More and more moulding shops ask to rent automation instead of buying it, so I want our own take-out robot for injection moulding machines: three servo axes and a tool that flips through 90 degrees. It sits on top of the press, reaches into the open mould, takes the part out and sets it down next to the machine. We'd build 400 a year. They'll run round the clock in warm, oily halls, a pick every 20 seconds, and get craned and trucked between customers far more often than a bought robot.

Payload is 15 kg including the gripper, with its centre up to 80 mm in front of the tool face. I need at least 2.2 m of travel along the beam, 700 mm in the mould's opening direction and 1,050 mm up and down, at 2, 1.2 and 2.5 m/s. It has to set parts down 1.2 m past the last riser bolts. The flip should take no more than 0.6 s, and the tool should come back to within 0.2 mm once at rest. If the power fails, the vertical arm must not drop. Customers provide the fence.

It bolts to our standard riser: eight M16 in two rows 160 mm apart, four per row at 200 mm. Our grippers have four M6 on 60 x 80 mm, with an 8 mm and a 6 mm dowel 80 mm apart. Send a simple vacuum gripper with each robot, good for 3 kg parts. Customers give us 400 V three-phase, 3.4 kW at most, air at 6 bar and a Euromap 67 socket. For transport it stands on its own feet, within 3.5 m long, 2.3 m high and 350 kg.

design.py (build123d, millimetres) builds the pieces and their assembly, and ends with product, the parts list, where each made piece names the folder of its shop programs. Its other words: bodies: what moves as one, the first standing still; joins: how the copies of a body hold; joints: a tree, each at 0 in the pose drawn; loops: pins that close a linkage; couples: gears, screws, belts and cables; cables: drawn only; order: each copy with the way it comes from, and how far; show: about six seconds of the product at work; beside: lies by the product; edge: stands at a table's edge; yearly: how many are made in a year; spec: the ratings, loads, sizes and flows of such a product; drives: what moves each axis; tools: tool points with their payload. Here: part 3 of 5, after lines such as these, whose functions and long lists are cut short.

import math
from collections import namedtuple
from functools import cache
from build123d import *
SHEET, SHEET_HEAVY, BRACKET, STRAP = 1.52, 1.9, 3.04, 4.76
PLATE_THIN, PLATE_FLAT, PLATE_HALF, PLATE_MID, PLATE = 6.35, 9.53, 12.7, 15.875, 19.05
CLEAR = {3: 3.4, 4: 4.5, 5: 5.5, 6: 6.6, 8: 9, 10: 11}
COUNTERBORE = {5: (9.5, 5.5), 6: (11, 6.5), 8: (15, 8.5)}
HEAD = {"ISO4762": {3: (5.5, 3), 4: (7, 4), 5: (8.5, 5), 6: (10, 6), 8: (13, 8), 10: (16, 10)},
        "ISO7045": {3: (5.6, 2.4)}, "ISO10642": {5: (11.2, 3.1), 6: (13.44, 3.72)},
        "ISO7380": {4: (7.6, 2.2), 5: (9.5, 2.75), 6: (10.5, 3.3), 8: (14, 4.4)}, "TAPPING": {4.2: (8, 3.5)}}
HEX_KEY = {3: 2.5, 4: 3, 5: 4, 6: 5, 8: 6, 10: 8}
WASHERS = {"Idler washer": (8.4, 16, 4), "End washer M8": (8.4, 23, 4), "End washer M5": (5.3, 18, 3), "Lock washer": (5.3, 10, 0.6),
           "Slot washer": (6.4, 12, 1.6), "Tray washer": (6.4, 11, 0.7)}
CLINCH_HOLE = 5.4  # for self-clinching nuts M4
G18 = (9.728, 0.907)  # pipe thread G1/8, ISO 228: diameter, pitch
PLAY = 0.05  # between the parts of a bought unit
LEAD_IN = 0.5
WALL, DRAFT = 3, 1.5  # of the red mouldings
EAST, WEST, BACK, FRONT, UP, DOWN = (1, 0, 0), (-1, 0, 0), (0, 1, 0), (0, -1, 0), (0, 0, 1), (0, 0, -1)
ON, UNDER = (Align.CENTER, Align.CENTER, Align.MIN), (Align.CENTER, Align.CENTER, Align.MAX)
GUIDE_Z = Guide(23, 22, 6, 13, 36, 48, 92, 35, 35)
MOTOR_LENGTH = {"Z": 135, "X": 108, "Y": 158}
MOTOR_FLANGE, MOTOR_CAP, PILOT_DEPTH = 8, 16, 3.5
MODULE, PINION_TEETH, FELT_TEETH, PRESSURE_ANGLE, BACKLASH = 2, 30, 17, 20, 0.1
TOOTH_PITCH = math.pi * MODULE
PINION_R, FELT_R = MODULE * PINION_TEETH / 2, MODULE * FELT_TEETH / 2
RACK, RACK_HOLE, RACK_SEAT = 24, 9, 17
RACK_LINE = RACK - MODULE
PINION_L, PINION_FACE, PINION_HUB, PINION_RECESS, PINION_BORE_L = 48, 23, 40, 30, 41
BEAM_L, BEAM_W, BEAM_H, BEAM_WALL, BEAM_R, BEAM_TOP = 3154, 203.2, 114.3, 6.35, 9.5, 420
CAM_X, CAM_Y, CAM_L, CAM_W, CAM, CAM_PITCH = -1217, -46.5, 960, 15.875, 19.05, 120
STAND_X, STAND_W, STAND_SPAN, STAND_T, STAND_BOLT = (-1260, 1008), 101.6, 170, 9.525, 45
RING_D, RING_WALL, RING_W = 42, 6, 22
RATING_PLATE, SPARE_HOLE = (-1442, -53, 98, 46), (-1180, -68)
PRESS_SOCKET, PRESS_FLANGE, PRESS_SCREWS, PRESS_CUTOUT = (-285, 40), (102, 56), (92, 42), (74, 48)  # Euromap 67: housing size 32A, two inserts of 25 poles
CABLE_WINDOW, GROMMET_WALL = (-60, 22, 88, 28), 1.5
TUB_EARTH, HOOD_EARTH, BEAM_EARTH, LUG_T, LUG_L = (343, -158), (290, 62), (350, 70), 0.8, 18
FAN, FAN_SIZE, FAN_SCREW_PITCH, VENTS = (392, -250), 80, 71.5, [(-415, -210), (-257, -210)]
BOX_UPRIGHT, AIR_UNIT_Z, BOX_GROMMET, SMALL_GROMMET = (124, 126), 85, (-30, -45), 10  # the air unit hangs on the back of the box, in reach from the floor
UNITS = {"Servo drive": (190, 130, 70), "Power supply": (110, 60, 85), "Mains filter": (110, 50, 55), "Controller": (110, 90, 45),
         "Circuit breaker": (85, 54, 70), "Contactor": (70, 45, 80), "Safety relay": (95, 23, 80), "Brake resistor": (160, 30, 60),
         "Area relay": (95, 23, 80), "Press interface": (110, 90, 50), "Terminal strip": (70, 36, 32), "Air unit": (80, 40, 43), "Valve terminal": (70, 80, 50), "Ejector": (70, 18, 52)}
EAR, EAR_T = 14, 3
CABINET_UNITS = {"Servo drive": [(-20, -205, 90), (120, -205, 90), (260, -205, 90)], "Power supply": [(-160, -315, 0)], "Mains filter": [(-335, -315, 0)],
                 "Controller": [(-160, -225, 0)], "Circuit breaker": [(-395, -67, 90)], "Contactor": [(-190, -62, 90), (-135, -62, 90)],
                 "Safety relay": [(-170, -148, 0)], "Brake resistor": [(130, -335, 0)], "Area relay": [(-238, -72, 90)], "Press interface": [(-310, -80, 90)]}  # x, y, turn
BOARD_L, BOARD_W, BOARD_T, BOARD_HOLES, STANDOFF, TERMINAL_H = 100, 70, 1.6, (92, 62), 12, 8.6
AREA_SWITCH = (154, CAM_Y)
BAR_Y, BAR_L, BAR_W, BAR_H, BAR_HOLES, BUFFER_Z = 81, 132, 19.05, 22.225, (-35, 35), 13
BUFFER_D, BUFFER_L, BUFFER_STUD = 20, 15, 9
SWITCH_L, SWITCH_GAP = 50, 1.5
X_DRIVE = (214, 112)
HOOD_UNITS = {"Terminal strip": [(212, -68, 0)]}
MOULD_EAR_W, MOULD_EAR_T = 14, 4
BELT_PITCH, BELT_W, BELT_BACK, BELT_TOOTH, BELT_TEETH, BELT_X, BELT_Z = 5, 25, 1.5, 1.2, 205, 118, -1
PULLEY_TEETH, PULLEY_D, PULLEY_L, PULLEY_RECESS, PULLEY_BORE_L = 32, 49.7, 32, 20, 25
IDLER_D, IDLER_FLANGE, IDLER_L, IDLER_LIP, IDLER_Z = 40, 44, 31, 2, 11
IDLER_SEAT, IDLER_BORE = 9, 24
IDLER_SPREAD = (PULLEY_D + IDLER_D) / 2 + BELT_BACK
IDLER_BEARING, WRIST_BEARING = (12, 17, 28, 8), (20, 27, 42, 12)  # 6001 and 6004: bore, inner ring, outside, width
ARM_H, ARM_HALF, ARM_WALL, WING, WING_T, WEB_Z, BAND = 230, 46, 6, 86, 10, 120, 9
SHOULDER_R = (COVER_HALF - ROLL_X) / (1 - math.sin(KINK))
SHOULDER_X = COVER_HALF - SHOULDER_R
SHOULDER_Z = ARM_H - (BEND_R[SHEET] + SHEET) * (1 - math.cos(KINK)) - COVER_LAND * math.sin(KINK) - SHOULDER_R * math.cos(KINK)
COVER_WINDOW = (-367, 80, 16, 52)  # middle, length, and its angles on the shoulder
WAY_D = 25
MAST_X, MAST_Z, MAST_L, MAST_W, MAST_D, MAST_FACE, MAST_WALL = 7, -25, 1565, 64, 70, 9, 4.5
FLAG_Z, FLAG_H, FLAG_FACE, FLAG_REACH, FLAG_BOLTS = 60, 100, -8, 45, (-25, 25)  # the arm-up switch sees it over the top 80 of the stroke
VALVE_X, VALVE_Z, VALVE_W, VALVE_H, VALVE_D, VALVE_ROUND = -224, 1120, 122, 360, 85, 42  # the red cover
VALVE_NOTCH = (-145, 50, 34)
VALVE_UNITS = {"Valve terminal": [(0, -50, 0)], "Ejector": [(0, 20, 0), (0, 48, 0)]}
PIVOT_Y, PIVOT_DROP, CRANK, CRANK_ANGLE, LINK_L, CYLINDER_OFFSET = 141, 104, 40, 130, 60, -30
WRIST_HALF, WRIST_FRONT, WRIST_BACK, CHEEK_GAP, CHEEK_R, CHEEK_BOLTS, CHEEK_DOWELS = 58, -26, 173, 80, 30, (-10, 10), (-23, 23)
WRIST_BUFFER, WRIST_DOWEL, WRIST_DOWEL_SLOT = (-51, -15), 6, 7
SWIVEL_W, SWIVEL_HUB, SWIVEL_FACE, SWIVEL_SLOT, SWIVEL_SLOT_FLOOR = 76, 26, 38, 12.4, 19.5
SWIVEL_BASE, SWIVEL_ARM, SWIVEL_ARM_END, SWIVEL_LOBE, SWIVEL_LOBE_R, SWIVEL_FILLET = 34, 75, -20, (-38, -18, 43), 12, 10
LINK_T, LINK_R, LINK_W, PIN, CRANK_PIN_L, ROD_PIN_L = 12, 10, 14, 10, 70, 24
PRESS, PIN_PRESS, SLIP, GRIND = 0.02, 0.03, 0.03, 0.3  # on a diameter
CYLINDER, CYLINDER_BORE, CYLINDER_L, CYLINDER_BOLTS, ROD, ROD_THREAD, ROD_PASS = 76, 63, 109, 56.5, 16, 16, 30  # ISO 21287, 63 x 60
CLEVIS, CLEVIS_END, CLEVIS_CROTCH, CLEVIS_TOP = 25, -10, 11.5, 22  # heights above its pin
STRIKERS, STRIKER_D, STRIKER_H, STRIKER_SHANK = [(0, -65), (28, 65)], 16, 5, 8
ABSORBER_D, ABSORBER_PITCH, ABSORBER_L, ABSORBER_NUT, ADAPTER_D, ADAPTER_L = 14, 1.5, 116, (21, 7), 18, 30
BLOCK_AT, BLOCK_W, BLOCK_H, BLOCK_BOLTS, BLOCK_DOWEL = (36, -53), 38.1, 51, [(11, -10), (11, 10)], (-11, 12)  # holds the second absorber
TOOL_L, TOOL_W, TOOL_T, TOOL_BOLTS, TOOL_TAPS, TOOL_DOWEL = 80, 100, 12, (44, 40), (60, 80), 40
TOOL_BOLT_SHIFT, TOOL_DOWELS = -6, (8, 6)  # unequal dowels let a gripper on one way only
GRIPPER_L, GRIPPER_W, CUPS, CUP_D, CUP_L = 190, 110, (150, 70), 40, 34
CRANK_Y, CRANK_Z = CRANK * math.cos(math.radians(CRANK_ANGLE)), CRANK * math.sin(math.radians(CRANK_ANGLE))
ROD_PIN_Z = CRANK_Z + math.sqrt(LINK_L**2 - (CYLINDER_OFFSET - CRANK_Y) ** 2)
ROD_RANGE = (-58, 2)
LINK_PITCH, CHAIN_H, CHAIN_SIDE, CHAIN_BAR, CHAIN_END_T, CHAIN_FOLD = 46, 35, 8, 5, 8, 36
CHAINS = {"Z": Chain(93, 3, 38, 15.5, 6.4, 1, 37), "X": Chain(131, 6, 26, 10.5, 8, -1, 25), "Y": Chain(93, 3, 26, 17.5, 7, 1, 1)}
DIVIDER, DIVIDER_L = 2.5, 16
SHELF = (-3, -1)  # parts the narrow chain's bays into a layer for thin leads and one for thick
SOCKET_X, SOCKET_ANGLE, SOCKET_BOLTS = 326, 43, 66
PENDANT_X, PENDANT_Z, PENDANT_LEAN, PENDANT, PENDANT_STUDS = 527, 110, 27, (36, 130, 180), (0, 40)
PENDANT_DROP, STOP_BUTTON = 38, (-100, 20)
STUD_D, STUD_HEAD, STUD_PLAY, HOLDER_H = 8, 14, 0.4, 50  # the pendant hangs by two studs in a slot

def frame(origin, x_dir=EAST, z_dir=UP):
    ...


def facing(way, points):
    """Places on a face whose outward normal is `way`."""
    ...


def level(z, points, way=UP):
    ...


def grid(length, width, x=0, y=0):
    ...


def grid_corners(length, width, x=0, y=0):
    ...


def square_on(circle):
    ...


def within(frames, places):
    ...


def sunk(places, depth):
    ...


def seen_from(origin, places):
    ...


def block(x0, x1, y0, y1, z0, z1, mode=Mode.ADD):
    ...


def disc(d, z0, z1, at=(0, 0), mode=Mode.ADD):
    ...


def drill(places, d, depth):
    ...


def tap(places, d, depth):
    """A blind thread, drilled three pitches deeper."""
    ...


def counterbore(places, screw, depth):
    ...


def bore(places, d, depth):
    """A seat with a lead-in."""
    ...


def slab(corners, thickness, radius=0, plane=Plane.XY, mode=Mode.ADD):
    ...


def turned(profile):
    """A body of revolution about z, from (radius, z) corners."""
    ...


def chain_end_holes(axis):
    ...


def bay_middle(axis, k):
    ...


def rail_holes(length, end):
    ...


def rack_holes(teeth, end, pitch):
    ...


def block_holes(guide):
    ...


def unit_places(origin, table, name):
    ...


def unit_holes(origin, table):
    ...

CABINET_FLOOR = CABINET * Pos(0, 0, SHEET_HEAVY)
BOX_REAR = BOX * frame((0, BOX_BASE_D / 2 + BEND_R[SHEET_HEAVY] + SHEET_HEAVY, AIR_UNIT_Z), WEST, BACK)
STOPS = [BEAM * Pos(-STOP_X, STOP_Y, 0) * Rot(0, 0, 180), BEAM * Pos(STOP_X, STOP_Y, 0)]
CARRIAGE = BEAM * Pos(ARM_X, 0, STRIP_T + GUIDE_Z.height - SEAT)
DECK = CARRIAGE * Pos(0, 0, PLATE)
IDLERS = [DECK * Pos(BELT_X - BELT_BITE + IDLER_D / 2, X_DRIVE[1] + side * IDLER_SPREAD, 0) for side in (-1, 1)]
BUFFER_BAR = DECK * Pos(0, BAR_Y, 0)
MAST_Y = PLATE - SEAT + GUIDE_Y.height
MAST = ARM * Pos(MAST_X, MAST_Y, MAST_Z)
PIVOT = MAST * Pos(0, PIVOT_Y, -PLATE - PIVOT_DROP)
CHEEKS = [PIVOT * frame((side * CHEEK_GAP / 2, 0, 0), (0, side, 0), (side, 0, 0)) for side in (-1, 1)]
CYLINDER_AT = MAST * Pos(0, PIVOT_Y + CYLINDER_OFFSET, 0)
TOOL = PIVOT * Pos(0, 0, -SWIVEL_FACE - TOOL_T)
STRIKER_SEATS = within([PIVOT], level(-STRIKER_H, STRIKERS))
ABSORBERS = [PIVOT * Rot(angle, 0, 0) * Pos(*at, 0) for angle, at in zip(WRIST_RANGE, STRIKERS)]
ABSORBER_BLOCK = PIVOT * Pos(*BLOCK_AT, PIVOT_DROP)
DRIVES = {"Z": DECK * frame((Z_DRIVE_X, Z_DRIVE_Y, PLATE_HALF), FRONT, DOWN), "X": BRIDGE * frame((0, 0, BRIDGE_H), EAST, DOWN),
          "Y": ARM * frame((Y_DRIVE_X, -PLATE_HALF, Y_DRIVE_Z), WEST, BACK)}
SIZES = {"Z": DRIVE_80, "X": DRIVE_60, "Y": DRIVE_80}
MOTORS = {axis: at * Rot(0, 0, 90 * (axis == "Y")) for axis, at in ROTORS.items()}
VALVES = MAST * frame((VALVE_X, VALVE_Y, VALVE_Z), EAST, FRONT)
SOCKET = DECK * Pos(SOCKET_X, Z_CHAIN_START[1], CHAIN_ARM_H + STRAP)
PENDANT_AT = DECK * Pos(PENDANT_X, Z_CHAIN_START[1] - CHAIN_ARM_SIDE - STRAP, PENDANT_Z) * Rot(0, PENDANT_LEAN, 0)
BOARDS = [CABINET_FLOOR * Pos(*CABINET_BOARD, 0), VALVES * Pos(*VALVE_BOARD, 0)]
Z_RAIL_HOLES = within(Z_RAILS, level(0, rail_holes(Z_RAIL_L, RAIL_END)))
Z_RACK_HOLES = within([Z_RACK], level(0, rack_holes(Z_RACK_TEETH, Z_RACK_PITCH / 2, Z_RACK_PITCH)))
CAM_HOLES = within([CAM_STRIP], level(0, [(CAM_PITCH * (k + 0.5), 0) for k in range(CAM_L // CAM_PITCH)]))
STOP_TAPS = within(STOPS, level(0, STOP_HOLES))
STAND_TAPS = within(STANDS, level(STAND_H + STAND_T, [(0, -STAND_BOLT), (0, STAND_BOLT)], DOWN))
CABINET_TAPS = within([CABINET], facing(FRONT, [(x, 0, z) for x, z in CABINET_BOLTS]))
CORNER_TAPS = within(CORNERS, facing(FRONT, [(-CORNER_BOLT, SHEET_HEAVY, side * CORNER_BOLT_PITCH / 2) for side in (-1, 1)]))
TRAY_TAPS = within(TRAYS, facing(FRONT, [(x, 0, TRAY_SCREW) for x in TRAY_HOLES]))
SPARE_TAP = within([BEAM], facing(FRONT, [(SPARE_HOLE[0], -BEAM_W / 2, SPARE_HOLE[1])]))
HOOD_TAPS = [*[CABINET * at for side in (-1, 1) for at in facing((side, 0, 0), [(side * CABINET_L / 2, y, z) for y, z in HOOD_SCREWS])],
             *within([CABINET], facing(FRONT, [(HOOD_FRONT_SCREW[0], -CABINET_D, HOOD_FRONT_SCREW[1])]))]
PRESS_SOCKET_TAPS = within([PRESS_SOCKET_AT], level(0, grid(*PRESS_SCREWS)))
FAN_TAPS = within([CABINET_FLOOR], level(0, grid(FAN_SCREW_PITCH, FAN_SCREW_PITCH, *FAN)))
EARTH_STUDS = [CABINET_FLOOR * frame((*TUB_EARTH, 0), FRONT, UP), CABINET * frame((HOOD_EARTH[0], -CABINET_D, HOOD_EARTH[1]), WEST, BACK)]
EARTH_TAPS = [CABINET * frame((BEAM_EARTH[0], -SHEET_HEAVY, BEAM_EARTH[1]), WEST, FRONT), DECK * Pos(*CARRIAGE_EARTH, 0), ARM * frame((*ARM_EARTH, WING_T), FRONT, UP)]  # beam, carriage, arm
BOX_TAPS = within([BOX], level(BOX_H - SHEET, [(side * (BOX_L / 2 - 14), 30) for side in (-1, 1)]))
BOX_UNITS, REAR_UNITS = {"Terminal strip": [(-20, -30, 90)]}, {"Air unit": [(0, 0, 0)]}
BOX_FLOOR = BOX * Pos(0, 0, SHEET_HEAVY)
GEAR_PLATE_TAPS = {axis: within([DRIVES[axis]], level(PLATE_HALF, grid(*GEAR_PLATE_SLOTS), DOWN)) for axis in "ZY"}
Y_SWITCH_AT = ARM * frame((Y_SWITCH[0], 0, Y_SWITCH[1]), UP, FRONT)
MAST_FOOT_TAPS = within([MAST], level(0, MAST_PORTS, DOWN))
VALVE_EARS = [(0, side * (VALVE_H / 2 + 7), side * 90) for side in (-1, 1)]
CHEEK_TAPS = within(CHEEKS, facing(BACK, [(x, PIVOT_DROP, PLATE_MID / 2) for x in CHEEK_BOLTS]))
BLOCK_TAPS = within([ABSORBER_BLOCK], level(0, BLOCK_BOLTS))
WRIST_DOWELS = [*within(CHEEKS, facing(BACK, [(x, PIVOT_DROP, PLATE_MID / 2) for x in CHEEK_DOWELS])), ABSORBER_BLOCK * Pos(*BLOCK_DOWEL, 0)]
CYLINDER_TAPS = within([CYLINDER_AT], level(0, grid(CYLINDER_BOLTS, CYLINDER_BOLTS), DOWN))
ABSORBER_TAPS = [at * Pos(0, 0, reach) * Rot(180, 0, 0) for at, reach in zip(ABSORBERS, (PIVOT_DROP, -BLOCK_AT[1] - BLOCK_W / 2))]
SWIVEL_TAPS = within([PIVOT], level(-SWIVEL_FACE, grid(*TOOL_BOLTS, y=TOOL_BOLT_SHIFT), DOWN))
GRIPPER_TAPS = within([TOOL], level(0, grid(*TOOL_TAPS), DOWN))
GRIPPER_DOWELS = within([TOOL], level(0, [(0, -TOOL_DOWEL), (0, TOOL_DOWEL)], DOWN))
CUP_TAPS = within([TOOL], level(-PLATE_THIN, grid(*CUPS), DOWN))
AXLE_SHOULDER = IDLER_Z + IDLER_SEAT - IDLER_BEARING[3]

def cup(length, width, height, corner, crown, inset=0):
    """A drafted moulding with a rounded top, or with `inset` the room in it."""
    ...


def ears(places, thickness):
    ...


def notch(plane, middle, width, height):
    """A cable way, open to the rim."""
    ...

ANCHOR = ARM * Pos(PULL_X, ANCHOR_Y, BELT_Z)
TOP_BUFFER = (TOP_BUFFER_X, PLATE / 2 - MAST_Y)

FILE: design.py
def valve_cover_body(inset):
    """A drafted trough with a round front."""
    lean = math.tan(math.radians(DRAFT))
    half, depth, length = VALVE_W / 2 - inset, VALVE_D - inset, VALVE_H / 2 - inset
    with BuildPart() as body:
        with BuildSketch(Plane.XZ) as section:
            Polygon((-half, 0), (half, 0), (half - lean * depth, depth), (lean * depth - half, depth), align=None)
            fillet(section.vertices().group_by(Axis.Y)[-1], VALVE_ROUND - inset)
        extrude(amount=length, both=True)
        for side in (-1, 1):
            split(bisect_by=Plane((0, side * length, 0), z_dir=(0, -side, -lean)))
        fillet([e for e in body.edges() if e.bounding_box().size.Y < 5 and e.bounding_box().max.Z > 1], 6 - inset)
    return body.part


@cache
def valve_cover_outside():
    with BuildPart() as outside:
        add(valve_cover_body(0))
        ears(VALVE_EARS, MOULD_EAR_T)
    return outside.part


@cache
def valve_cover_inside():
    with BuildPart() as inside:
        add(valve_cover_body(WALL))
        notch(Plane.YZ.offset(VALVE_W / 2 - 3 * WALL), *VALVE_NOTCH)
        for x, y, _ in VALVE_EARS:
            disc(CLEAR[4], 0, MOULD_EAR_T, (x, y))
    return inside.part


@cache
def make_valve_cover():
    with BuildPart() as cover:
        add(valve_cover_outside())
        add(valve_cover_inside(), mode=Mode.SUBTRACT)
    return cover.part


# ================================================================ wrist and gripper
@cache
def make_wrist_plate():
    here = lambda places: seen_from(MAST, places)
    ear = WRIST_BUFFER[0] - 12
    with BuildPart() as plate:
        slab([(ear, WRIST_FRONT), (WRIST_HALF, WRIST_FRONT), (WRIST_HALF, WRIST_BACK), (-WRIST_HALF, WRIST_BACK), (-WRIST_HALF, 20), (ear, 0)], -PLATE, 8)
        counterbore(sunk(here(MAST_FOOT_TAPS + CYLINDER_TAPS), -PLATE), 8, PLATE)
        counterbore(sunk(here(CHEEK_TAPS + BLOCK_TAPS), -PLATE), 8, PLATE)
        drill(sunk(here(WRIST_DOWELS[::2]), -PLATE), WRIST_DOWEL + SLIP, PLATE)
        with BuildSketch(Plane.XY.offset(-PLATE)):  # a cheek's second dowel only clocks it
            with Locations(*[(at.position.X, at.position.Y) for at in here(WRIST_DOWELS[1::2])]):
                SlotCenterToCenter(1, WRIST_DOWEL + SLIP, rotation=90)
        extrude(amount=WRIST_DOWEL_SLOT, mode=Mode.SUBTRACT)
        bore(here([CYLINDER_AT]), ROD_PASS, PLATE)
        drill(here(ABSORBER_TAPS[:1]), ABSORBER_D, PLATE)
        drill(level(0, [WRIST_BUFFER]), 6, PLATE)
    return plate.part


@cache
def make_wrist_cheek():
    _, _, outside, width = WRIST_BEARING
    with BuildPart() as cheek:
        with BuildSketch():
            Circle(CHEEK_R)
            Rectangle(2 * CHEEK_R, PIVOT_DROP, align=(Align.CENTER, Align.MIN))
        extrude(amount=PLATE_MID)
        bore(level(0, [(0, 0)], DOWN), outside - PRESS, width)
        drill(level(PLATE_MID, [(0, 0)]), outside - 6, PLATE_MID)
        tap(facing(BACK, [(x, PIVOT_DROP, PLATE_MID / 2) for x in CHEEK_BOLTS]), 8, 18)
        drill(seen_from(CHEEKS[0], WRIST_DOWELS[:2]), WRIST_DOWEL - PIN_PRESS, 12)
    return cheek.part


@cache
def make_absorber_block():
    with BuildPart() as holder:
        Box(BLOCK_W, BLOCK_W, BLOCK_H, align=UNDER)
        drill(seen_from(ABSORBER_BLOCK, ABSORBER_TAPS[1:]), ABSORBER_D, BLOCK_W)
        tap(level(0, BLOCK_BOLTS), 8, 18)
        drill(level(0, [BLOCK_DOWEL]), WRIST_DOWEL - PIN_PRESS, 12)
    return holder.part


@cache
def make_swivel():
    """A rocker with the crank on top, an arm for each absorber, and a hub for each bearing's inner ring."""
    (front, ridge, top), deck = SWIVEL_LOBE, -STRIKER_H
    half = [(SWIVEL_BASE, -SWIVEL_FACE), (SWIVEL_ARM, SWIVEL_ARM_END), (SWIVEL_ARM, deck)]
    with BuildPart() as swivel:
        with BuildSketch(Plane.YZ) as outline:
            Polygon(*half, (ridge + top - deck, deck), (ridge, top), (front, top), (front, deck), *[(-y, z) for y, z in reversed(half)], align=None)
            fillet(outline.vertices().group_by(Axis.Y)[-1], SWIVEL_LOBE_R)
            fillet([v for v in outline.vertices() if abs(v.Y - deck) < 1e-3 and abs(v.X) < SWIVEL_ARM - 1], SWIVEL_FILLET)
        extrude(amount=SWIVEL_W / 2, both=True)
        with BuildSketch(Plane.YZ):
            Circle(SWIVEL_HUB / 2)
        extrude(amount=CHEEK_GAP / 2, both=True)
        bore(facing(WEST, [(-CHEEK_GAP / 2, 0, 0)]), WRIST_BEARING[0] + SLIP, CHEEK_GAP)
        drill(facing(WEST, [(-SWIVEL_W / 2, CRANK_Y, CRANK_Z)]), PIN - PIN_PRESS, SWIVEL_W)
        block(-SWIVEL_SLOT / 2, SWIVEL_SLOT / 2, -SWIVEL_ARM, SWIVEL_ARM, SWIVEL_SLOT_FLOOR, top, Mode.SUBTRACT)
        tap(seen_from(PIVOT, SWIVEL_TAPS), 6, 12)
        drill(seen_from(PIVOT, STRIKER_SEATS), STRIKER_SHANK - PIN_PRESS, 10)
    return swivel.part


@cache
def make_wrist_link():
    with BuildPart() as link:
        with BuildSketch() as outline:
            with Locations((0, 0), (LINK_L, 0)):
                Circle(LINK_R)
            Rectangle(LINK_L, LINK_W, align=(Align.MIN, Align.CENTER))
            fillet([v for v in outline.vertices() if abs(abs(v.Y) - LINK_W / 2) < 1e-3], 8)
        extrude(amount=LINK_T / 2, both=True)
        bore(level(LINK_T / 2, [(0, 0), (LINK_L, 0)]), PIN + SLIP, LINK_T)
    return link.part


@cache
def make_clevis():
    with BuildPart() as clevis:
        disc(CLEVIS, CLEVIS_END, CLEVIS_TOP)
        block(-SWIVEL_SLOT / 2, SWIVEL_SLOT / 2, -CLEVIS, CLEVIS, CLEVIS_END, CLEVIS_CROTCH, Mode.SUBTRACT)
        drill(level(CLEVIS_TOP, [(0, 0)]), 10, CLEVIS_TOP - CLEVIS_CROTCH)
        drill(facing(EAST, [(CLEVIS / 2, 0, 0)]), PIN - PIN_PRESS, CLEVIS)
    return clevis.part


# The shaft slides through both inner rings and the swivel (g6); its end screw clamps the three together
SHAFT_STACK = CHEEK_GAP + 2 * WRIST_BEARING[3]
SHAFT_L, SHAFT_D, SHAFT_HEAD, SHAFT_HEAD_L, SHAFT_THREAD = SHAFT_STACK - 0.5, WRIST_BEARING[0] - 0.01, 25, 4, 21


@cache
def make_wrist_shaft():
    r, head = SHAFT_D / 2, SHAFT_HEAD / 2
    with BuildPart() as shaft:
        turned([(0, -SHAFT_HEAD_L), (head - LEAD_IN, -SHAFT_HEAD_L), (head, LEAD_IN - SHAFT_HEAD_L), (head, 0), (r, 0), (r, SHAFT_L - 1), (r - 1, SHAFT_L), (0, SHAFT_L)])
        tap(level(SHAFT_L, [(0, 0)]), 8, SHAFT_THREAD)
    return shaft.part


@cache
def make_tool_plate():
    here = lambda places: seen_from(TOOL, places)
    with BuildPart() as plate:
        slab(grid_corners(TOOL_L, TOOL_W), TOOL_T, 6)
        counterbore(sunk(here(SWIVEL_TAPS), -TOOL_T), 6, TOOL_T)
        drill(here(GRIPPER_TAPS), 6, TOOL_T)
        for place, d in zip(here(GRIPPER_DOWELS), TOOL_DOWELS):
            bore([place], d - PIN_PRESS, TOOL_T)
    return plate.part


@cache
def make_gripper_plate():
    t = PLATE_THIN
    with BuildPart() as plate:
        slab(grid_corners(GRIPPER_L, GRIPPER_W), -t, 18)
        with BuildSketch():
            RectangleRounded(60, 44, 10)
            with Locations((-68, 0), (68, 0)):
                RectangleRounded(30, 36, 8)
            with Locations((0, TOOL_DOWEL)):  # the second dowel only clocks the plate
                SlotCenterToCenter(2, TOOL_DOWELS[1] + 0.3, rotation=90)
        extrude(amount=-t, mode=Mode.SUBTRACT)
        drill(sunk(seen_from(TOOL, GRIPPER_TAPS), -t), CLEAR[6], t)
        drill(sunk(seen_from(TOOL, GRIPPER_DOWELS[:1]), -t), TOOL_DOWELS[0] + SLIP, t)
        drill(seen_from(TOOL, CUP_TAPS), 10, t)
    return plate.part


# ================================================================ bought parts
def hexagon(across, z0, z1, mode=Mode.ADD):
    with BuildSketch(Plane.XY.offset(z0)) as outline:
        RegularPolygon(across / 2, 6, major_radius=False)
    extrude(outline.sketch, amount=z1 - z0, mode=mode)


@cache
def screw(standard, d, length):
    head, high = HEAD[standard][d]
    crown = [(head / 2, 0.9 * high), (head / 2 - 0.1 * high, high)] if standard == "ISO4762" else [(head / 2, 0.2 * high), (0.42 * head, 0.6 * high), (0.26 * head, high)]
    tip = [(0.4, -length), (d / 2, 0.8 * d - length)] if standard == "TAPPING" else [(0.4 * d, -length), (d / 2, 0.1 * d - length)]
    top = 0 if standard == "ISO10642" else high
    with BuildPart() as body:
        turned([(0, -length), *tip, (d / 2, top - high), (head / 2, 0), *crown * bool(top), (0, top)])
        hexagon(HEX_KEY[int(d)] * (1 if standard == "ISO4762" else 0.8), top - 0.55 * high, top, Mode.SUBTRACT)
    return body.part


@cache
def ring(bore_d, outside, width):
    with BuildPart() as body:
        disc(outside, 0, width)
        disc(bore_d, 0, width, mode=Mode.SUBTRACT)
    return body.part


@cache
def nut(d, across, height):
    with BuildPart() as body:
        hexagon(across, 0, height)
        disc(d, 0, height, mode=Mode.SUBTRACT)
    return body.part


@cache
def dowel(d, length):
    with BuildPart() as body:
        turned([(0, 0), (0.4 * d, 0), (d / 2, 0.1 * d), (d / 2, length - 0.1 * d), (0.4 * d, length), (0, length)])
    return body.part


@cache
def clinch_nut():
    with BuildPart() as body:
        turned([(2, -0.9), (CLINCH_HOLE / 2, -0.9), (CLINCH_HOLE / 2, 0), (3.95, 0), (3.95, 2), (2, 2)])
    return body.part


def set_screw(d, length):
    with BuildPart() as body:
        turned([(0, -length), (d / 2 - 0.6, -length), (d / 2, 0.6 - length), (d / 2, 0), (0, 0)])
        hexagon(d / 2, -6, 0, Mode.SUBTRACT)
    return body.part


def inner_ring(bearing):
    return ring(bearing[0], bearing[1], bearing[3])


def outer_ring(bearing):
    return ring(bearing[1] + 2 * PLAY, bearing[2], bearing[3])


@cache
def t_nut():
    with BuildPart() as body:
        block(-7.8, 7.8, -10, 10, -8.7, -3)
        block(-3.9, 3.9, -10, 10, -3, -0.5)
        disc(6, -9, 0, mode=Mode.SUBTRACT)
    return body.part


def rail_section(guide, play=0):
    w, h = guide.rail_w / 2 + play, guide.rail_h + play
    half = [(w, 0), (w, 0.25 * h), (w - 3, 0.38 * h), (w - 3, 0.55 * h - 2 * play), (w, 0.7 * h - 2 * play), (w, h - 1.5), (w - 1.5, h)]
    return half + [(-y, z) for y, z in reversed(half)]


@cache
def rail(guide, length, end):
    with BuildPart() as body:
        slab(rail_section(guide), length, plane=Plane.YZ)
        places = level(guide.rail_h, rail_holes(length, end))
        drill(places, guide.screw + 1, guide.rail_h)
        drill(places, COUNTERBORE[guide.screw][0], guide.rail_h - guide.seat)
    return body.part


@cache
def guide_block(guide):
    half, wiper = guide.block_l / 2, 13
    with BuildPart() as body:
        block(wiper - half, half - wiper, -guide.block_w / 2, guide.block_w / 2, 5, guide.height)
        block(-half, half, 0.5 - guide.block_w / 2, guide.block_w / 2 - 0.5, 5, guide.height - 0.7)
        slab(rail_section(guide, PLAY), guide.block_l, plane=Plane.YZ.offset(-half), mode=Mode.SUBTRACT)
        drill(block_holes(guide), guide.screw, guide.screw + 3)
        with Locations(Plane.YZ.offset(half)):  # grease nipple
            with Locations((0, guide.height - 6)):
                Cylinder(2.5, 5, align=ON)
    return body.part


@cache
def rack(teeth, end, pitch):
    lean, root, length = math.tan(math.radians(PRESSURE_ANGLE)), RACK_LINE - 1.25 * MODULE, teeth * TOOTH_PITCH
    foot, tip = TOOTH_PITCH / 4 + 1.25 * MODULE * lean, TOOTH_PITCH / 4 - MODULE * lean
    flanks = [((k + 0.5) * TOOTH_PITCH + x, y) for k in range(teeth) for x, y in ((-foot, root), (-tip, RACK), (tip, RACK), (foot, root))]
    with BuildPart() as body:
        with BuildSketch():
            add(Face(Wire.make_polygon([(0, 0), (length, 0), (length, root), *reversed(flanks), (0, root)])))
        extrude(amount=RACK)
        places = level(RACK, rack_holes(teeth, end, pitch))
        drill(places, 7, RACK)
        drill(places, COUNTERBORE[6][0], RACK - RACK_SEAT)
    return body.part


FELT_FROM, FELT_TO = 12.5, 32


@cache
def felt_wheel():
    flank = [(FELT_R - 1.25 * MODULE, 1.5), (FELT_R - 1, 1.5), (FELT_R, 1.35), (FELT_R + MODULE, 0.45)]
    tooth = [Vector(r, -w) for r, w in flank] + [Vector(r, w) for r, w in reversed(flank)]
    with BuildPart() as body:
        slab([tuple(point.rotate(Axis.Z, 360 * k / FELT_TEETH))[:2] for k in range(FELT_TEETH) for point in tooth], FELT_TO - FELT_FROM, plane=Plane.XY.offset(FELT_FROM))
        disc(16, 0.1, FELT_FROM)
        disc(10 + 2 * PLAY, 0, FELT_TO, mode=Mode.SUBTRACT)
    return body.part


@cache
def felt_post():
    with BuildPart() as body:
        turned([(0, -12), (4, -12), (4, 0), (5, 0), (5, FELT_TO + 0.1), (7.5, FELT_TO + 0.1), (7.5, FELT_TO + 2.5), (0, FELT_TO + 2.5)])
    return body.part


GEARBOX_FLANGE, MOTOR_SHAFT_L, SUN_L = 24, 28, 36


@cache
def gearbox_case(drive):
    with BuildPart() as body:
        disc(drive.size, GEARBOX_FLANGE - drive.length, 0)
        slab(grid_corners(drive.size, drive.size), GEARBOX_FLANGE, 4, Plane.XY.offset(-drive.length))
        disc(drive.pilot, 0, PILOT_DEPTH - 0.5)
        disc(drive.motor_pilot + 0.04, -drive.length, PILOT_DEPTH - drive.length, mode=Mode.SUBTRACT)
        disc(drive.shoulder + 2 * PLAY, -drive.length, PILOT_DEPTH, mode=Mode.SUBTRACT)
        disc(drive.motor_shaft + 8, -drive.length, 6 - drive.length, mode=Mode.SUBTRACT)
        disc(drive.motor_shaft + 14 + 2 * PLAY, 5 - PLAY - drive.length, PLAY - 12, mode=Mode.SUBTRACT)
        drill(level(0, square_on(drive.circle)), drive.screw, 12)
        drill(level(-drive.length, square_on(drive.motor_circle), DOWN), drive.screw, 14)
    return body.part


@cache
def gearbox_input(drive):
    """The keyed hub that takes the motor's shaft."""
    with BuildPart() as body:
        disc(drive.motor_shaft + 14, 5 - drive.length, SUN_L - drive.length)
        disc(drive.motor_shaft, -drive.length, MOTOR_SHAFT_L + 2 - drive.length, mode=Mode.SUBTRACT)
        block(0, drive.motor_shaft / 2 + 2.8, -drive.key / 2, drive.key / 2, -drive.length, MOTOR_SHAFT_L - drive.length, Mode.SUBTRACT)
    return body.part


@cache
def gearbox_output(drive):
    with BuildPart() as body:
        disc(drive.motor_shaft + 14, SUN_L + PLAY - drive.length, -12)
        disc(drive.shoulder, -12, drive.collar)
        disc(drive.shaft, drive.collar, drive.reach)
        block(0, drive.key_top, 0.01 - drive.key / 2, drive.key / 2 - 0.01, drive.collar + 2, drive.reach - 2)
        drill(level(drive.reach, [(0, 0)]), drive.end_screw, 20)
    return body.part


def plug_places(axis):
    size = SIZES[axis].size
    return [frame((size / 2, side * 0.21 * size, MOTOR_CAP + 18 - MOTOR_LENGTH[axis]), UP, EAST) for side in (-1, 1)]


@cache
def motor_case(axis):
    drive, length = SIZES[axis], MOTOR_LENGTH[axis]
    with BuildPart() as body:
        slab(grid_corners(drive.size, drive.size), MOTOR_CAP - length, 4)
        with BuildSketch(Plane.XY.offset(-MOTOR_FLANGE)):
            with Locations(*[(x + math.copysign(6, x), y + math.copysign(6, y)) for x, y in square_on(drive.motor_circle)]):
                RectangleRounded(24, 24, 5.5)
        extrude(amount=-length, mode=Mode.SUBTRACT)
        turned([(0, -length), (0.39 * drive.size, -length), (0.42 * drive.size, 3 - length), (0.42 * drive.size, MOTOR_CAP - length), (0, MOTOR_CAP - length)])
        disc(drive.motor_pilot, 0, PILOT_DEPTH - 0.5)
        disc(drive.motor_shaft + 2 * PLAY, -40, PILOT_DEPTH, mode=Mode.SUBTRACT)
        disc(0.55 * drive.size + 2 * PLAY, 2 * MOTOR_CAP - length - PLAY, PLAY - 20, mode=Mode.SUBTRACT)
        drill(level(0, square_on(drive.motor_circle)), CLEAR[drive.screw], MOTOR_FLANGE)
    return body.part


@cache
def motor_rotor(axis):
    drive = SIZES[axis]
    with BuildPart() as body:
        disc(drive.motor_shaft, -20, MOTOR_SHAFT_L)
        block(0, drive.motor_shaft / 2 + 2.5, 0.01 - drive.key / 2, drive.key / 2 - 0.01, 6, MOTOR_SHAFT_L - 2)
        disc(0.55 * drive.size, 2 * MOTOR_CAP - MOTOR_LENGTH[axis], -20)
    return body.part


PLUG_H, PLUG_L = 26, 52


@cache
def motor_plug():
    """An angled M17 socket with its plug; the lead leaves along +x."""
    with BuildPart() as body:
        slab(grid_corners(24, 24), 3, 3)
        disc(19, 3, PLUG_H)
        with Locations((0, 0, PLUG_H)):
            Sphere(10)
            with Locations(Plane.YZ):
                Cylinder(9.5, PLUG_L - 10, align=ON)
                Cylinder(7, PLUG_L, align=ON)
                with Locations((0, 0, 18)):
                    Cylinder(11, 13, align=ON)
    return body.part


def belt_run():
    length = BELT_TEETH * BELT_PITCH
    teeth = [(x, (k + 0.5) * BELT_PITCH + y) for k in range(BELT_TEETH) for x, y in ((0, -1.8), (-BELT_TOOTH, -1.25), (-BELT_TOOTH, 1.25), (0, 1.8))]
    with BuildPart() as body:
        with BuildSketch(Plane.XY.offset(-BELT_W / 2)):
            add(Face(Wire.make_polygon([(BELT_BACK, 0), (BELT_BACK, length), (0, length), *reversed(teeth), (0, 0)])))
        extrude(amount=BELT_W, dir=UP)
    return body.part


def belt_wrap():
    r, reach = PULLEY_D / 2, BELT_X + IDLER_D / 2 - X_DRIVE[0]
    with BuildPart() as body:
        with BuildSketch(Plane.XY.offset(-BELT_W / 2)):
            with Locations((reach, -IDLER_SPREAD), (reach, IDLER_SPREAD)):
                Circle(IDLER_D / 2 + BELT_BACK)
                Circle(IDLER_D / 2, mode=Mode.SUBTRACT)
            with Locations((reach - IDLER_D / 2, 0)):
                Rectangle(IDLER_D / 2, 2 * IDLER_SPREAD, align=(Align.MIN, Align.CENTER), mode=Mode.INTERSECT)
            Circle(r + BELT_BACK)
            Rectangle(-reach, 2 * (r + BELT_BACK), align=(Align.MAX, Align.CENTER))
            Circle(r, mode=Mode.SUBTRACT)
            Rectangle(-reach, 2 * r, align=(Align.MAX, Align.CENTER), mode=Mode.SUBTRACT)
        extrude(amount=BELT_W)
    return body.part

@cache
def chain_link(axis, end=False):
    """Pins inside at one end, bores outside at the other. An end link has a plate for four M5 screws, the others have separators."""
    half, plate, middle = CHAINS[axis].width / 2, CHAIN_SIDE / 2 - 0.1, LINK_PITCH / 2
    with BuildPart() as body:
        for side in (-1, 1):
            with BuildSketch(Plane.XZ.offset(side * (half - CHAIN_SIDE + plate / 2))):
                Circle(CHAIN_H / 2)
                Rectangle(middle + 4, CHAIN_H, align=(Align.MIN, Align.CENTER))
            extrude(amount=plate / 2, both=True)
            with BuildSketch(Plane.XZ.offset(side * (half - plate / 2))):
                with Locations((LINK_PITCH, 0)):
                    Circle(CHAIN_H / 2)
                    Rectangle(middle + 4, CHAIN_H, align=(Align.MAX, Align.CENTER))
                    Circle(6.1, mode=Mode.SUBTRACT)
            extrude(amount=plate / 2, both=True)
            with Locations(Plane.XZ.offset(side * (half - 2.5))):
                Cylinder(6, 5)
            with Locations((middle, side * (half - CHAIN_SIDE / 2), 0)):
                Box(8, CHAIN_SIDE, CHAIN_H)
        inside = half - CHAIN_SIDE
        block(middle - 10, middle + 10, -inside, inside, -CHAIN_H / 2, CHAIN_BAR - CHAIN_H / 2)
        if end:
            block(middle - 15, middle + 15, 0.2 - inside, inside - 0.2, -CHAIN_H / 2, CHAIN_END_T - CHAIN_H / 2)
            drill(chain_end_holes(axis), 5, CHAIN_END_T)
        else:
            block(middle - 10, middle + 10, -inside, inside, CHAIN_H / 2 - CHAIN_BAR, CHAIN_H / 2)
            with Locations(*[(middle, bay_middle(axis, k + 0.5), 0) for k in range(CHAINS[axis].bays - 1)]):
                Box(DIVIDER_L, DIVIDER, CHAIN_H - 2 * CHAIN_BAR)
            if axis != "X":
                block(middle - DIVIDER_L / 2, middle + DIVIDER_L / 2, -inside, inside, *SHELF)
    return body.part


@cache
def buffer():
    with BuildPart() as body:
        turned([(0, -BUFFER_STUD), (3, -BUFFER_STUD), (3, 0), (BUFFER_D / 2, 0), (BUFFER_D / 2, BUFFER_L - 3), (BUFFER_D / 2 - 3, BUFFER_L), (0, BUFFER_L)])
    return body.part


@cache
def ring_buffer():
    with BuildPart() as body:
        with BuildSketch(Plane.XZ):
            with Locations((0, RING_D / 2)):
                Circle(RING_D / 2)
            Rectangle(12, RING_WALL / 2, align=(Align.CENTER, Align.MIN))
            with Locations((0, RING_D / 2)):
                Circle(RING_D / 2 - RING_WALL, mode=Mode.SUBTRACT)
        extrude(amount=RING_W / 2, both=True)
        disc(6, -BUFFER_STUD, 0)
    return body.part


@cache
def proximity_switch():
    with BuildPart() as body:
        disc(12, 0, SWITCH_L)
        disc(8, SWITCH_L, SWITCH_L + 6)
    return body.part


def cylinder_body():
    with BuildPart() as body:
        slab(grid_corners(CYLINDER, CYLINDER), CYLINDER_L, 7)
        disc(ROD + 2 * PLAY, 0, 14, mode=Mode.SUBTRACT)
        disc(CYLINDER_BORE + 2 * PLAY, 14, CYLINDER_L - 14, mode=Mode.SUBTRACT)
        drill(level(0, grid(CYLINDER_BOLTS, CYLINDER_BOLTS), DOWN), 8, 18)
        drill(facing(WEST, [(-CYLINDER / 2, 0, z) for z in CYLINDER_PORTS]), G18[0], 6)
    return body.part


CYLINDER_PORTS = (9, CYLINDER_L - 9)
PISTON_Z = PLATE + PIVOT_DROP - ROD_PIN_Z + 15 - ROD_RANGE[0]  # above the rod's pin
ROD_END = level(CLEVIS_TOP, [(0, 0)], DOWN)


def cylinder_rod():
    with BuildPart() as body:
        disc(ROD, CLEVIS_TOP, PISTON_Z)
        disc(CYLINDER_BORE, PISTON_Z, PISTON_Z + 18)
        drill(ROD_END, 10, ROD_THREAD)
    return body.part


@cache
def throttle():
    with BuildPart() as body:
        disc(G18[0], -5, 0)
        disc(15, 0, 20)
        disc(8, 20, 28)
        with Locations(Plane.YZ):
            with Locations((0, 11)):
                Cylinder(5.5, 22, align=ON)
    return body.part


@cache
def reed_switch():
    with BuildPart() as body:
        Box(24, 6, 5, align=ON)
    return body.part


@cache
def absorber():
    """From its stop face to its tail, with the plunger pushed in"""
    with BuildPart() as body:
        turned([(0, 0), (ADAPTER_D / 2 - 2, 0), (ADAPTER_D / 2, 2), (ADAPTER_D / 2, ADAPTER_L), (ABSORBER_D / 2, ADAPTER_L), (ABSORBER_D / 2, ABSORBER_L), (0, ABSORBER_L)])
    return body.part


@cache
def striker():
    r = STRIKER_SHANK / 2
    with BuildPart() as body:
        turned([(0, -STRIKER_SHANK), (r - 1, -STRIKER_SHANK), (r, 1 - STRIKER_SHANK), (r, 0), (STRIKER_D / 2, 0), (STRIKER_D / 2, STRIKER_H), (0, STRIKER_H)])
    return body.part


CUP_FITTING, FORK_PITCH, FORK_H, COUPLING_D = PLATE_THIN + 14, 11, 16, 15


@cache
def suction_cup():
    r = CUP_D / 2
    with BuildPart() as body:
        turned([(3, -CUP_FITTING), (4.2, -CUP_FITTING), (4.2, -PLATE_THIN), (5, -PLATE_THIN), (5, 0), (8, 0), (8, 10), (r - 2, 15), (r - 2, 17), (r - 8, 22),
                (r, CUP_L - 1), (r, CUP_L), (r - 2, CUP_L), (r - 10, 22), (r - 5, 16), (3, 12)])
    return body.part


def hose_fork():
    """Its stem goes into a cup's fitting; two sockets for 6 mm hose look up."""
    with BuildPart() as body:
        with BuildSketch():
            SlotCenterToCenter(FORK_PITCH, 11, rotation=90)
        extrude(amount=FORK_H)
        disc(6, -12, 0)
    return body.part


def air_coupling():
    with BuildPart() as body:
        turned([(2.5, 0), (COUPLING_D / 2, 0), (COUPLING_D / 2, 20), (6, 21), (6, 28), (4.7, 29), (6, 32), (5, 33), (5, 40), (2.5, 40)])
    return body.part


@cache
def cable_bush():
    with BuildPart() as body:
        turned([(WAY_D / 2 - 1, -ARM_WALL), (WAY_D / 2, -ARM_WALL), (WAY_D / 2, 0), (WAY_D / 2 + 1.5, 0), (WAY_D / 2 + 1.5, 1.2), (WAY_D / 2, 1.2), (WAY_D / 2 - 1, 0)])
    return body.part


@cache
def unit(name):
    length, width, height = UNITS[name]
    with BuildPart() as body:
        block(-length / 2, length / 2, -width / 2, width / 2, 0, 0.75 * height)
        block(10 - length / 2, length / 2 - 10, -width / 2, width / 2, 0, height)  # the steps carry the terminals
        block(-length / 2 - EAR, length / 2 + EAR, -min(width / 2, 15), min(width / 2, 15), 0, EAR_T)
        drill(level(EAR_T, [(side * (length + EAR) / 2, 0) for side in (-1, 1)]), CLEAR[4], EAR_T)
    return body.part


AIR_PORT_Z = 23


def air_unit():
    """Shut-off valve and filter regulator on their wall bracket; y is up."""
    length, width, height = UNITS["Air unit"]
    with BuildPart() as body:
        block(-length / 2 - EAR, length / 2 + EAR, -10, 10, 0, EAR_T)
        block(-length / 2, length / 2, -width / 2, width / 2, EAR_T, height)
        for x, d, low, high in ((-20, 28, 20, 36), (20, 30, 20, 52), (20, 34, -75, -20)):  # lockable knob, setting knob, bowl
            with Locations(frame((x, low, AIR_PORT_Z), EAST, BACK)):
                Cylinder(d / 2, high - low, align=ON)
        disc(36, height, height + 13, (20, 0))  # gauge
        drill(level(EAR_T, [(side * (length + EAR) / 2, 0) for side in (-1, 1)]), CLEAR[4], EAR_T)
    return body.part


FAN_H = 25


def fan():
    with BuildPart() as body:
        slab(grid_corners(FAN_SIZE, FAN_SIZE), FAN_H, 4)
        disc(FAN_SIZE - 4, 0, FAN_H, mode=Mode.SUBTRACT)
        disc(32, 2, FAN_H)
        with Locations((0, 0, FAN_H)):
            Box(FAN_SIZE - 2, 4, 2, align=UNDER)
            Box(4, FAN_SIZE - 2, 2, align=UNDER)
        drill(level(FAN_H, grid(FAN_SCREW_PITCH, FAN_SCREW_PITCH)), CLEAR[4], FAN_H)
    return body.part


def switch_body():
    with BuildPart() as body:
        block(-24, 24, -22, 22, -58, -SHEET_HEAVY)
        disc(22, -SHEET_HEAVY, 10)
    return body.part


def switch_knob():
    with BuildPart() as body:
        disc(48, 0, 14)
        slab(grid_corners(52, 12), 28, 4)
        disc(22, 0, 11, mode=Mode.SUBTRACT)
    return body.part


PRESS_HOOD = (82, 56, 62)


def press_socket():
    """Euromap 67, 50 poles, with its plug."""
    with BuildPart() as body:
        slab(grid_corners(*PRESS_FLANGE), EAR_T, 4)
        add(cup(*PRESS_HOOD, 6, 8))
        slab(grid_corners(PRESS_CUTOUT[0] - 2, PRESS_CUTOUT[1] - 2), -12, 3)
        drill(level(EAR_T, grid(*PRESS_SCREWS)), CLEAR[4], EAR_T)
    return body.part


PENDANT_THREAD, PENDANT_PLUG_L = (23, 6, 18), 72  # M23 x 1: diameter, from, to


def pendant_socket():
    with BuildPart() as body:
        disc(25, -11, 0)
        hexagon(30, 0, 4)
        disc(PENDANT_THREAD[0], 4, PENDANT_THREAD[2])
    return body.part


def pendant_plug():
    d, start, end = PENDANT_THREAD
    with BuildPart() as body:
        turned([(d / 2, start), (14, start), (14, 26), (12.5, 26), (12.5, 60), (9, 62), (9, PENDANT_PLUG_L), (0, PENDANT_PLUG_L), (0, end), (d / 2, end)])
    return body.part


@cache
def gland():
    with BuildPart() as body:
        hexagon(30, 0, 5)
        disc(25, -11, 10)
        hexagon(29, 10, 20)
        turned([(0, 20), (14, 20), (13, 25), (10, 28), (0, 28)])
        disc(15, -11, 28, mode=Mode.SUBTRACT)
    return body.part


def grommet():
    """Lines the cabinet's window; z = 0 is the outside of the sheet."""
    _, _, width, height = CABLE_WINDOW
    with BuildPart() as body:
        for grow, z, thickness in ((2.5, 0, GROMMET_WALL), (0, -SHEET_HEAVY, SHEET_HEAVY), (0.6, -SHEET_HEAVY - 1, 1)):
            slab(grid_corners(width + 2 * grow, height + 2 * grow), thickness, 6 + grow, Plane.XY.offset(z))
        slab(grid_corners(width - 2 * GROMMET_WALL, height - 2 * GROMMET_WALL), 10, 6 - GROMMET_WALL, Plane.XY.offset(-5), Mode.SUBTRACT)
    return body.part


def small_grommet():
    r, inside = SMALL_GROMMET / 2, -SHEET_HEAVY
    with BuildPart() as body:
        turned([(2, GROMMET_WALL), (r + 2, GROMMET_WALL), (r + 2, 0), (r, 0), (r, inside), (r + 0.6, inside), (r + 0.6, inside - 1), (2, inside - 1)])
    return body.part


def window_trim():
    """Lines the window in the right cover's shoulder."""
    y, length, start, end = COVER_WINDOW
    inside = SHOULDER_R - SHEET
    with BuildPart() as body:
        for grow, r0, r1, mode in ((2.5, SHOULDER_R, SHOULDER_R + GROMMET_WALL, Mode.ADD), (0, inside, SHOULDER_R, Mode.ADD), (0.6, inside - 1, inside, Mode.ADD),
                                   (-GROMMET_WALL, inside - 5, SHOULDER_R + 5, Mode.SUBTRACT)):
            spread = math.degrees(grow / SHOULDER_R)
            with BuildSketch(Plane(Pos(SHOULDER_X, y, SHOULDER_Z) * Rot(0, spread - start, 0))) as section:
                with Locations(((r0 + r1) / 2, 0)):
                    Rectangle(r1 - r0, length + 2 * grow)
            revolve(section.sketch, Axis((SHOULDER_X, 0, SHOULDER_Z), FRONT), end - start + 2 * spread, mode=mode)
    return body.part


@cache
def ring_lug():
    with BuildPart() as body:
        disc(10, 0, LUG_T)
        block(0, LUG_L, -2.5, 2.5, 0, LUG_T)
        block(LUG_L - 9, LUG_L, -2.5, 2.5, 0, 5)
        disc(5.3, 0, LUG_T, mode=Mode.SUBTRACT)
    return body.part


PRESSURE_SWITCH_H = 20


def pressure_switch():
    with BuildPart() as body:
        Box(10, 24, PRESSURE_SWITCH_H, align=ON)
    return body.part


SOCKET_NECK, TRUNK_PLUG_D, TRUNK_PLUG_L = 48, 44, 88


def trunk_socket():
    with BuildPart() as body:
        slab(grid_corners(SOCKET_BOLTS + 12, 40), EAR_T, 4)
        disc(36, 0, SOCKET_NECK)
        with Locations((0, 0, SOCKET_NECK)):
            Sphere(19)
            with Locations(Rot(0, 90 - SOCKET_ANGLE, 0)):
                Cylinder(17, 20, align=ON)
        drill(level(EAR_T, [(side * SOCKET_BOLTS / 2, 0) for side in (-1, 1)]), CLEAR[4], EAR_T)
    return body.part


def trunk_plug():
    r = TRUNK_PLUG_D / 2
    with BuildPart() as body:
        turned([(0, 20), (r - 2, 20), (r, 22), (r, TRUNK_PLUG_L - 10), (r - 6, TRUNK_PLUG_L), (0, TRUNK_PLUG_L)])
    return body.part


def pendant():
    thick, width, length = PENDANT
    with BuildPart() as body:
        with Locations((0, -width / 2, -PENDANT_DROP)):
            Box(thick, width, length)
        fillet(body.edges().filter_by(Axis.X), 6)
        with Locations(Plane.YZ.offset(thick / 2)):
            with Locations((-width / 2, -PENDANT_DROP - 32)):
                Box(width - 24, 90, 1, align=UNDER, mode=Mode.SUBTRACT)  # screen
            with Locations(STOP_BUTTON):
                Cylinder(16, 16, align=ON)
        with Locations(*facing(BACK, [(0, 0, z) for z in PENDANT_STUDS])):
            Cylinder(STUD_D / 2, STRAP + STUD_PLAY / 2, align=ON)
            with Locations((0, 0, STRAP + STUD_PLAY / 2)):
                Cylinder(STUD_HEAD / 2, 3, align=ON)
    return body.part


def stop_collar():
    with BuildPart() as body:
        turned([(0, 16), (21, 16), (23, 18), (23, 38), (19, 42), (0, 42)])
    return body.part


def stop_button():
    with BuildPart() as body:
        turned([(0, 42), (11, 42), (11, 48), (19, 50), (19, 60), (15, 65), (0, 66)])
    return body.part


def rating_plate():
    with BuildPart() as body:
        slab(grid_corners(*RATING_PLATE[2:]), 0.3, 2)
    return body.part


LOOSE_PLUG = {"Safety plug": (110, 56, 44), "Press plug": (76, 82, 56), "Lead plug": (110, 58, 58)}  # length, width, height
PLUG_GLAND = 24


def hooded_plug(name):
    length, width, height = LOOSE_PLUG[name]
    with BuildPart() as body:
        Box(length, width, height, align=ON)
        fillet(body.edges().filter_by(Axis.X), 7)
        with Locations(Plane.YZ.offset(length / 2)):
            with Locations((0, height / 2)):
                Cylinder(14, PLUG_GLAND, align=ON)
    return body.part


def mains_plug():
    """IEC 60309, five poles, 16 A."""
    length, d, _ = LOOSE_PLUG["Lead plug"]
    with BuildPart() as body:
        with Locations(frame((-length / 2, 0, d / 2), BACK, EAST)):
            Cylinder(d / 2, length, align=ON)
            Cylinder(d / 2 - 4, 36, align=ON, mode=Mode.SUBTRACT)
            with Locations((0, 0, length)):
                Cone(d / 2 - 6, 14, PLUG_GLAND, align=ON)
    return body.part


# ================================================================ places of the copies
def over(taps, grip):
    """The seats of the screws that go into `taps` through so much material."""
    return sunk(taps, -grip)


def on_drive(axis, z, circle=0):
    return within([DRIVES[axis]], level(z, square_on(circle) if circle else [(0, 0)]))


def motor_seats(axis):
    return within([MOTORS[axis]], level(-MOTOR_FLANGE, square_on(SIZES[axis].motor_circle), DOWN))


EYES = [at * Pos(0, 0, PLATE_FLAT) * Rot(90, 0, 0) for at in STOPS]
UNIT_TABLES = [(CABINET_FLOOR, CABINET_UNITS), (BOX_FLOOR, BOX_UNITS), (BOX_REAR, REAR_UNITS), (DECK, HOOD_UNITS), (VALVES, VALVE_UNITS)]
UNITS_AT = {name: [at for origin, table in UNIT_TABLES if name in table for at in unit_places(origin, table, name)] for name in UNITS}
POST_SHEETS = (SHEET_HEAVY, PLATE_THIN)
BOARD_TOPS = [at * Pos(0, 0, STANDOFF - t + BOARD_T) for at, t in zip(BOARDS, POST_SHEETS)]
WHEEL_ENDS = {axis: on_drive(axis, SIZES[axis].collar + (PULLEY_BORE_L if axis == "X" else PINION_BORE_L)) for axis in "ZXY"}
SLOT_WASHERS = {axis: over(GEAR_PLATE_TAPS[axis], PLATE_HALF) for axis in "ZY"}
IDLER_BEARINGS = within(IDLERS, [Pos(0, 0, AXLE_SHOULDER), Pos(0, 0, IDLER_Z + IDLER_L - IDLER_SEAT)])
WRIST_SHAFT = PIVOT * frame((-SHAFT_STACK / 2, 0, 0), BACK, EAST)
SWITCHES = [CARRIAGE * Pos(*AREA_SWITCH, BEAM_TOP + CAM + SWITCH_GAP - CARRIAGE.position.Z), Y_SWITCH_AT * Pos(0, 0, SWITCH_GAP - FLAG_FACE - MAST_Y)]
SWITCH_NUTS = [DECK * Pos(*AREA_SWITCH, 0), Y_SWITCH_AT * Pos(0, 0, -PLATE - 6)]
ABSORBER_NUTS = [at * Pos(0, 0, z) for at, z in zip(ABSORBERS, (PIVOT_DROP - ABSORBER_NUT[1], BLOCK_W / 2 - BLOCK_AT[1]))]
BUFFERS = [*within([BUFFER_BAR], [frame((0, side * BAR_L / 2, BUFFER_Z), EAST, (0, side, 0)) for side in (-1, 1)]),
           *within([MAST], level(MAST_L, [TOP_BUFFER], DOWN) + level(0, [WRIST_BUFFER]))]
THROTTLES = within([CYLINDER_AT], [frame((-CYLINDER / 2, 0, z), (0, -1, 2), WEST) for z in CYLINDER_PORTS])
REEDS = within([CYLINDER_AT], [frame((CYLINDER / 2, 0, z), UP, EAST) for z in (25, CYLINDER_L - 27)])
NEAR_PULL = ANCHOR * Plane((0, 0, 0), z_dir=FRONT).location
BUTTON = PENDANT_AT * frame((PENDANT[0] / 2, *STOP_BUTTON), BACK, EAST)
TRUNK_PLUG = SOCKET * Pos(0, 0, SOCKET_NECK) * Rot(0, 90 - SOCKET_ANGLE, 0)
LOOSE_PLUGS = {"Safety plug": Pos(-1007, -55, 0) * Rot(0, 0, 10), "Press plug": Pos(270, -205, 0) * Rot(0, 0, 15), "Lead plug": Pos(-490, 120, 0)}
AIR_COUPLING = frame((150, 40, COUPLING_D / 2), UP, EAST)
FORKS = [TOOL * Pos(side * CUPS[0] / 2, CUPS[1] / 2, CUP_FITTING - PLATE_THIN) for side in (-1, 1)]
MOTOR_PLUGS = [MOTORS[axis] * at for axis in "ZXY" for at in plug_places(axis)]
EARTH_LUGS = over(EARTH_STUDS + EARTH_TAPS, WASHERS["Lock washer"][2])
TRAY_WASHERS = over(TRAY_TAPS, SHEET_HEAVY)
PRESSURE_SWITCH = BOX_REAR * Pos(BOX_GROMMET[0], 0, UNITS["Air unit"][2])
CAP, BUTTON_HEAD = "ISO4762", "ISO7380"

# set: standard, thread, length, the body that it goes with, seats. All but the earth, tray and tension screws go in with medium threadlocker.
SCREWS = {
    "stands": (CAP, 10, 20, "frame", over(STAND_TAPS, STAND_T)),
    "z rails": (CAP, 6, 25, "frame", over(Z_RAIL_HOLES, GUIDE_Z.seat)),
    "z rack": (CAP, 6, 30, "frame", over(Z_RACK_HOLES, RACK_SEAT)),
    "cam": ("ISO10642", 5, 25, "frame", over(CAM_HOLES, CAM - 0.1)),
    "stops": (CAP, 6, 16, "frame", over(STOP_TAPS, PLATE_FLAT)),
    "cabinet": (BUTTON_HEAD, 6, 10, "frame", over(CABINET_TAPS, SHEET_HEAVY)),
    "corners": (BUTTON_HEAD, 6, 16, "frame", over(CORNER_TAPS, SHEET_HEAVY + STRAP)),
    "trays": (BUTTON_HEAD, 6, 10, "frame", over(TRAY_WASHERS, WASHERS["Tray washer"][2])),
    "spare": (BUTTON_HEAD, 6, 10, "frame", SPARE_TAP),
    "cabinet hood": (BUTTON_HEAD, 4, 6, "frame", over(HOOD_TAPS, SHEET)),
    "press socket": (BUTTON_HEAD, 4, 8, "frame", over(PRESS_SOCKET_TAPS, EAR_T)),
    "earth 1": (BUTTON_HEAD, 5, 10, "frame", within(EARTH_STUDS[:1], level(-SHEET_HEAVY, [(0, 0)], DOWN))),
    "earth 2": (BUTTON_HEAD, 5, 10, "frame", within(EARTH_STUDS[1:], level(-SHEET, [(0, 0)], DOWN))),
    **{f"earth {k}": (BUTTON_HEAD, 5, 10, body, over([EARTH_LUGS[k - 1]], LUG_T)) for k, body in enumerate(("frame", "carriage", "arm"), 3)},
    "fan": (CAP, 4, 30, "frame", over(FAN_TAPS, FAN_H)),
    "cabinet units": (BUTTON_HEAD, 4, 8, "frame", over(unit_holes(CABINET_FLOOR, CABINET_UNITS), EAR_T)),
    "cabinet board": ("ISO7045", 3, 6, "frame", within(BOARD_TOPS[:1], level(0, grid(*BOARD_HOLES)))),
    "box units": (BUTTON_HEAD, 4, 8, "frame", over(unit_holes(BOX_FLOOR, BOX_UNITS) + unit_holes(BOX_REAR, REAR_UNITS), EAR_T)),
    "box cover": (BUTTON_HEAD, 4, 6, "frame", over(BOX_TAPS, SHEET)),
